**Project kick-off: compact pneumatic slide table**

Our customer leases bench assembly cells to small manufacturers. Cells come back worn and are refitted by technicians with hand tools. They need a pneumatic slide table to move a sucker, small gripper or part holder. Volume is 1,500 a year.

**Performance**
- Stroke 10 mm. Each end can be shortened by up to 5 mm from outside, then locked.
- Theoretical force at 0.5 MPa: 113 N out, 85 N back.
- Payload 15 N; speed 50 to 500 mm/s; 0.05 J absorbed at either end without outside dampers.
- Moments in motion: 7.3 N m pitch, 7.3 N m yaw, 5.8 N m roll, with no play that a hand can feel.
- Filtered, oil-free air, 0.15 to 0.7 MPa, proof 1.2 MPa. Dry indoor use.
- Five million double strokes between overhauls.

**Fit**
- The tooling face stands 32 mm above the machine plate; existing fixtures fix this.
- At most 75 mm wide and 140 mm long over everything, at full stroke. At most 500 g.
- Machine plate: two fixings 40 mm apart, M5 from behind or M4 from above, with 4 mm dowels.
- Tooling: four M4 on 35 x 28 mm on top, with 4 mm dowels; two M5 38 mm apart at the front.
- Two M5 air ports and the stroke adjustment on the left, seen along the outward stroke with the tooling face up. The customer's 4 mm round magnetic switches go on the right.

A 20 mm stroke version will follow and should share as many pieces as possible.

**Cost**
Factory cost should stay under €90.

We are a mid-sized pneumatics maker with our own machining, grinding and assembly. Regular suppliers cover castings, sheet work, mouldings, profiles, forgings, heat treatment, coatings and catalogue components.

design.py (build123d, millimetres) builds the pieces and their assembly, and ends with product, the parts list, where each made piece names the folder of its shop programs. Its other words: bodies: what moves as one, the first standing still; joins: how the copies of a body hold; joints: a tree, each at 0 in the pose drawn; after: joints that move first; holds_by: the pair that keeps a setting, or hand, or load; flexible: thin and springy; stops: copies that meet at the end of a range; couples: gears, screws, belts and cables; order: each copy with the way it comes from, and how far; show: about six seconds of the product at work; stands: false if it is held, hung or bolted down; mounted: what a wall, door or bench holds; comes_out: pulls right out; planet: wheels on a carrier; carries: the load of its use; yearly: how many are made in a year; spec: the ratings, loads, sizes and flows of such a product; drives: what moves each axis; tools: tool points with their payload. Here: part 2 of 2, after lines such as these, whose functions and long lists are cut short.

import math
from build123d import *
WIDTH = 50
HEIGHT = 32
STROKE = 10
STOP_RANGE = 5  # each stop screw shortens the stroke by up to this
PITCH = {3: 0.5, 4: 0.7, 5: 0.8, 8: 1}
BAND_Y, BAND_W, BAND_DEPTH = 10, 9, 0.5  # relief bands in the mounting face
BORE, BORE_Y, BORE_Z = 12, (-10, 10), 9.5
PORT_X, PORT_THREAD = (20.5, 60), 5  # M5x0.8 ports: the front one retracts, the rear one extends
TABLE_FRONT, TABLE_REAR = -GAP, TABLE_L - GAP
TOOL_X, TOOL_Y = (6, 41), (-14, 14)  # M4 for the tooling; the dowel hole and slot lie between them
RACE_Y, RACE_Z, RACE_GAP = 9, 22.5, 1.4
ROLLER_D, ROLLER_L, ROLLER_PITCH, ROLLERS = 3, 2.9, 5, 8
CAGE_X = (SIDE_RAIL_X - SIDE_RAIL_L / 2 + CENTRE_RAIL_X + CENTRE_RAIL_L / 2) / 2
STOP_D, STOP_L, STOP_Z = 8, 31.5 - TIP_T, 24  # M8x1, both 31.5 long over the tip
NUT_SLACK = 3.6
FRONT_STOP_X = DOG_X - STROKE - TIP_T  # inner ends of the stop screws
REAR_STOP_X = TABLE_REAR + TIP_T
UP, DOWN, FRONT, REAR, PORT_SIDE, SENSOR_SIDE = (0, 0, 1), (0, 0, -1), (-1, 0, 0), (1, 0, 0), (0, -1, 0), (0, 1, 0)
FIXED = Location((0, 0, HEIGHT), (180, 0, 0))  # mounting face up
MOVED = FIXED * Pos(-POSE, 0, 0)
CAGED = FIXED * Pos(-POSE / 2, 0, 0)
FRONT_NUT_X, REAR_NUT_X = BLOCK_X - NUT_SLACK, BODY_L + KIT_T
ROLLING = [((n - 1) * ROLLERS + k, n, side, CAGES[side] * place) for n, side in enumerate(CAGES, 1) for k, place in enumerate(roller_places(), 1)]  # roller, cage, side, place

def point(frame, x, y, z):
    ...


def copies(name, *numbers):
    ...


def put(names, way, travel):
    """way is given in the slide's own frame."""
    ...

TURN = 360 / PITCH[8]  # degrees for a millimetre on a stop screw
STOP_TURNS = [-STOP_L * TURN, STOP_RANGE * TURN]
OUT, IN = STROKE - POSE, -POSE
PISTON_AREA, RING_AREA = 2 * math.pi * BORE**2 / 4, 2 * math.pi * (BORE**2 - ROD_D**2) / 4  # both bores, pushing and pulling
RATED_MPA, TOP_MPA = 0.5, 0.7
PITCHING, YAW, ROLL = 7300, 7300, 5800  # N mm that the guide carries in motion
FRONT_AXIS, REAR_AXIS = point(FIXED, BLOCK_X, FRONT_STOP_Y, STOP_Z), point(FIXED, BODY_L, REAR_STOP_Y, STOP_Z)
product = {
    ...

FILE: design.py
    # Every screw but the stop screws is set with thread locker: M4 cap screws at 2.1 N m, the side rail and joint screws at 1,
    # the pistons at 0.8, the preload screws at 0.05. The centre rail's screws only hold it down; its pins take the yaw.
    "joins": [
        ["Striker-1", "Table-1", "press"],
        *[[f"Rail pin-{n}", "Body-1", "press"] for n in (1, 2)],
        *[[f"Piston-{n}", rod, "glue"] for n, rod in ((1, "Plain rod-1"), (2, "Magnet rod-1"))],  # the locker also seals this thread
        # The TPU pieces are pressed in until their barbs catch.
        ["Outer bumper-1", "End plate-1", "press"],
        *[[f"Inner bumper-{n}", f"Front cover-{n}", "press"] for n in (1, 2)],
        *[[f"Stop tip-{n}", f"Stop screw-{n}", "press"] for n in (1, 2)],
    ],
    "joints": [
        {"name": "slide", "type": "slide", "on": "frame", "moves": "table", "at": point(FIXED, CAGE_X, 0, RACE_Z), "axis": [-1, 0, 0], "range": [IN, OUT]},
        *[{"name": f"cage {n}", "type": "slide", "on": "frame", "moves": f"cage {n}", "at": point(CAGED, CAGE_X, side * RACE_Y, RACE_Z), "axis": [-1, 0, 0], "range": [IN / 2, OUT / 2]}
          for n, side in ((1, -1), (2, 1))],
        *[{"name": f"roller {k}", "type": "hinge", "on": f"cage {n}", "moves": f"roller {k}", "at": point(at, 0, 0, 0), "axis": [round(v, 6) for v in side * Plane(at).z_dir]} for k, n, side, at in ROLLING],
        # Each screw goes in by its rated 5 mm; backed off or taken out, it leaves the stroke to the bumpers. The front nut holds once it is run up to the block.
        {"name": "front stop", "type": "screw", "on": "frame", "moves": "front screw", "at": FRONT_AXIS, "axis": [1, 0, 0], "pitch": PITCH[8], "range": STOP_TURNS,
         "after": {"front lock": (NUT_SLACK - STOP_RANGE) * TURN}, "holds_by": ["Lock nut-1", "Stop block-1"], "comes_out": True},
        {"name": "front lock", "type": "screw", "on": "front screw", "moves": "front nut", "at": FRONT_AXIS, "axis": [1, 0, 0], "pitch": PITCH[8],
         "range": [round((FRONT_STOP_X - STOP_L - FRONT_NUT_X) * TURN), NUT_SLACK * TURN], "comes_out": True},
        {"name": "rear stop", "type": "screw", "on": "frame", "moves": "rear screw", "at": REAR_AXIS, "axis": [-1, 0, 0], "pitch": PITCH[8], "range": STOP_TURNS,
         "after": {"rear lock": -STOP_RANGE * TURN, "slide": IN + STOP_RANGE}, "holds_by": ["Lock nut-2", "Rear bracket-1"], "comes_out": True},
        {"name": "rear lock", "type": "screw", "on": "rear screw", "moves": "rear nut", "at": REAR_AXIS, "axis": [-1, 0, 0], "pitch": PITCH[8],
         "range": [round((REAR_NUT_X - REAR_STOP_X - STOP_L) * TURN), 0], "comes_out": True},
    ],
    "stops": [
        {"joint": "slide", "at": OUT, "between": ["Dog-1", "Stop tip-1"]},
        {"joint": "slide", "at": IN, "between": ["Striker-1", "Stop tip-2"]},
        {"joint": "front lock", "at": NUT_SLACK * TURN, "between": ["Lock nut-1", "Stop block-1"]},
        {"joint": "rear lock", "at": 0, "between": ["Lock nut-2", "Rear bracket-1"]},
    ],
    # The rollers roll between the fixed and the moving rail, so each cage goes half as far as the table.
    "couples": [
        *[{"follows": f"cage {n}", "drive": "slide", "ratio": 0.5, "between": [f"Roller-{n * ROLLERS}", "Centre rail-1"], "friction": True, "planet": True} for n in (1, 2)],
        *[{"follows": f"roller {k}", "drive": "slide", "ratio": math.degrees(1 / ROLLER_D), "between": [f"Roller-{k}", f"Side rail-{n}"], "friction": True, "planet": True} for k, n, _, _ in ROLLING],
    ],
    # Supply: filtered air, 0.15 to 0.7 MPa, from a 5/2 valve outside. 113 N out and 85 N in at 0.5 MPa. Nothing electric: switches are sold apart.
    # Both pistons drive, and the rating is that of the pair; one is named
    "drives": [{"joint": "slide", "by": ["Body-1", "Piston-1"], "rated": round(RATED_MPA * PISTON_AREA), "peak": round(TOP_MPA * PISTON_AREA), "speed": 500, "brake": False}],
    "tools": [{"on": "Table-1", "at": point(MOVED, sum(TOOL_X) / 2, 0, HEIGHT), "payload_kg": 1.5}],  # the stops take 0.05 J: 240 mm/s with this load, 500 with 0.2 kg
    "order": [
        {"put": ["Body-1"]},
        put(copies("Rail pin", 1, 2), UP, 10),
        # Bores, rods, seals and races are greased with lithium grease as they go in.
        *[step for n in (1, 2) for step in (
            {"group": f"gland {n}", "steps": [{"put": [f"Front cover-{n}"]}, put([f"Rod seal-{n}"], FRONT, 10), put([f"O-ring-{n}"], REAR, 10), put([f"Inner bumper-{n}"], REAR, 10)]},
            put([f"@gland {n}"], FRONT, 25))],
        put(copies("Retaining ring", 1, 2), FRONT, 10),
        {"group": "plain piston", "steps": [{"put": ["Piston-1"]}, put(["Piston seal-1"], REAR, 10), put(["Magnet seat-1"], FRONT, 10), put(["Plain rod-1"], FRONT, 20)]},
        put(["@plain piston"], REAR, 75),
        {"group": "magnet piston", "steps": [{"put": ["Magnet rod-1"]}, put(["Magnet seat-2"], REAR, 20), put(["Magnet washer-1"], REAR, 20), put(["Magnet-1"], REAR, 20),
                                             put(["Piston-2"], REAR, 10), put(["Piston seal-2"], REAR, 10)]},
        put(["@magnet piston"], REAR, 75),
        *[step for n in (1, 2) for step in (
            {"group": f"cap {n}", "steps": [{"put": [f"Rear cover-{n}"]}, put([f"Rear O-ring-{n}"], FRONT, 10)]},
            put([f"@cap {n}"], REAR, 15))],
        put(copies("Retaining ring", 3, 4), REAR, 10),
        # The guide is built and preloaded off the body, while a key still reaches the heads of the side rail screws.
        {"group": "guide", "steps": [
            {"put": ["Table-1"]},
            put(["Striker-1"], REAR, 10),
            put(copies("Side rail", 1, 2), DOWN, 15),
            put(copies("Side rail screw", 1, 2, 3, 4), DOWN, 15),  # 3 and 4 are only snug here, and are tightened after the preload screws
            put(copies("Rail end screw", 5, 6), FRONT, 15),
            put(["Centre rail-1"], DOWN, 15),  # it lies on a feeler strip in the vault until the cages are in
            *[put([f"Roller cage-{n}", *[f"Roller-{k}" for k, cage, _, _ in ROLLING if cage == n]], REAR, 70) for n in (1, 2)],
            put(copies("Rail end screw", 1, 2), FRONT, 10),
            put(copies("Rail end screw", 3, 4, 7, 8), REAR, 35),
            put(copies("Preload screw", 1, 2), SENSOR_SIDE, 10)]},  # in turn, with the table out, until neither end has play
        put(["@guide"], UP, 20),  # on to the pins
        put(copies("Centre rail screw", 1, 2), DOWN, 30),
        {"group": "nose", "steps": [{"put": ["End plate-1"]}, put(["Outer bumper-1"], REAR, 10)]},
        put(["@nose"], FRONT, 15),
        put(copies("End plate screw", 1, 2), FRONT, 20),
        put(copies("Floating joint", 1, 2), DOWN, 20),
        put(copies("Joint screw", 1, 2), FRONT, 20),
        put(["Dog-1", "Stop block-1"], PORT_SIDE, 10),
        put(copies("Dog screw", 1, 2) + copies("Block screw", 1, 2), PORT_SIDE, 25),
        put(["Rear bracket-1"], REAR, 10),
        put(copies("Bracket screw", 1, 2, 3, 4), REAR, 20),
        *[step for n, way in ((1, FRONT), (2, REAR)) for step in (
            {"group": f"stop {n}", "steps": [{"put": [f"Stop screw-{n}"]}, put([f"Stop tip-{n}"], (-way[0], 0, 0), 10)]},
            put([f"@stop {n}"], way, 30), put([f"Lock nut-{n}"], way, 25))],
    ],
    "show": [
        {"move": {"front lock": NUT_SLACK * TURN}, "seconds": 1.2},
        {"move": {"slide": IN}, "seconds": 0.4},
        {"move": {"slide": OUT}, "seconds": 0.9},
        {"move": {"slide": IN}, "seconds": 0.9},
        {"move": {"slide": OUT}, "seconds": 0.7},
        {"move": {"slide": IN}, "seconds": 0.7},
        {"move": {"slide": OUT}, "seconds": 0.6},
        {"move": {"slide": 0}, "seconds": 0.6},
    ],
    "carries": [{"on": ["Table-1"], "newtons": 15}],
    "stands": False,
    "mounted": ["Body-1"],
    "spec": {
        "grams": 450,
        "size": [None, None, HEIGHT],
        "work": [{"drive": "slide", "by": "fluid", "out": "slide", "travel": STROKE, "newtons": round(RATED_MPA * RING_AREA), "rated": round(RATED_MPA * PISTON_AREA)}],
        "mates": [["Body-1", "M5"], ["Table-1", "M4"], ["End plate-1", "M5"]],
        "loads": [{"in": "Body-1", "bar": 12}, {"joint": "slide", "newtons": round(TOP_MPA * PISTON_AREA)},
                  {"on": "Table-1", "newtons": round(ROLL / TOOL_Y[1]), "way": [0, 0, -1], "at": point(MOVED, CAGE_X, TOOL_Y[1], HEIGHT)},
                  {"on": "Table-1", "newtons": round(PITCHING / (CAGE_X - TABLE_FRONT)), "way": [0, 0, -1], "at": point(MOVED, TABLE_FRONT, 0, HEIGHT - BAND_DEPTH)},
                  {"on": "Table-1", "newtons": round(YAW / (CAGE_X - TABLE_FRONT)), "way": [0, 1, 0], "at": point(MOVED, TABLE_FRONT, WIDTH / 2, RACE_Z)}],
        "flows": [{"of": "air", "bar": 10 * TOP_MPA, "in": point(FIXED, x, 1 - WIDTH / 2, BORE_Z), "out": point(FIXED, x + shift, BORE_Y[1] + 4.5, BORE_Z), "bore": 1.2}
                  for x, shift in zip(PORT_X, (3, -3))],
    },
}
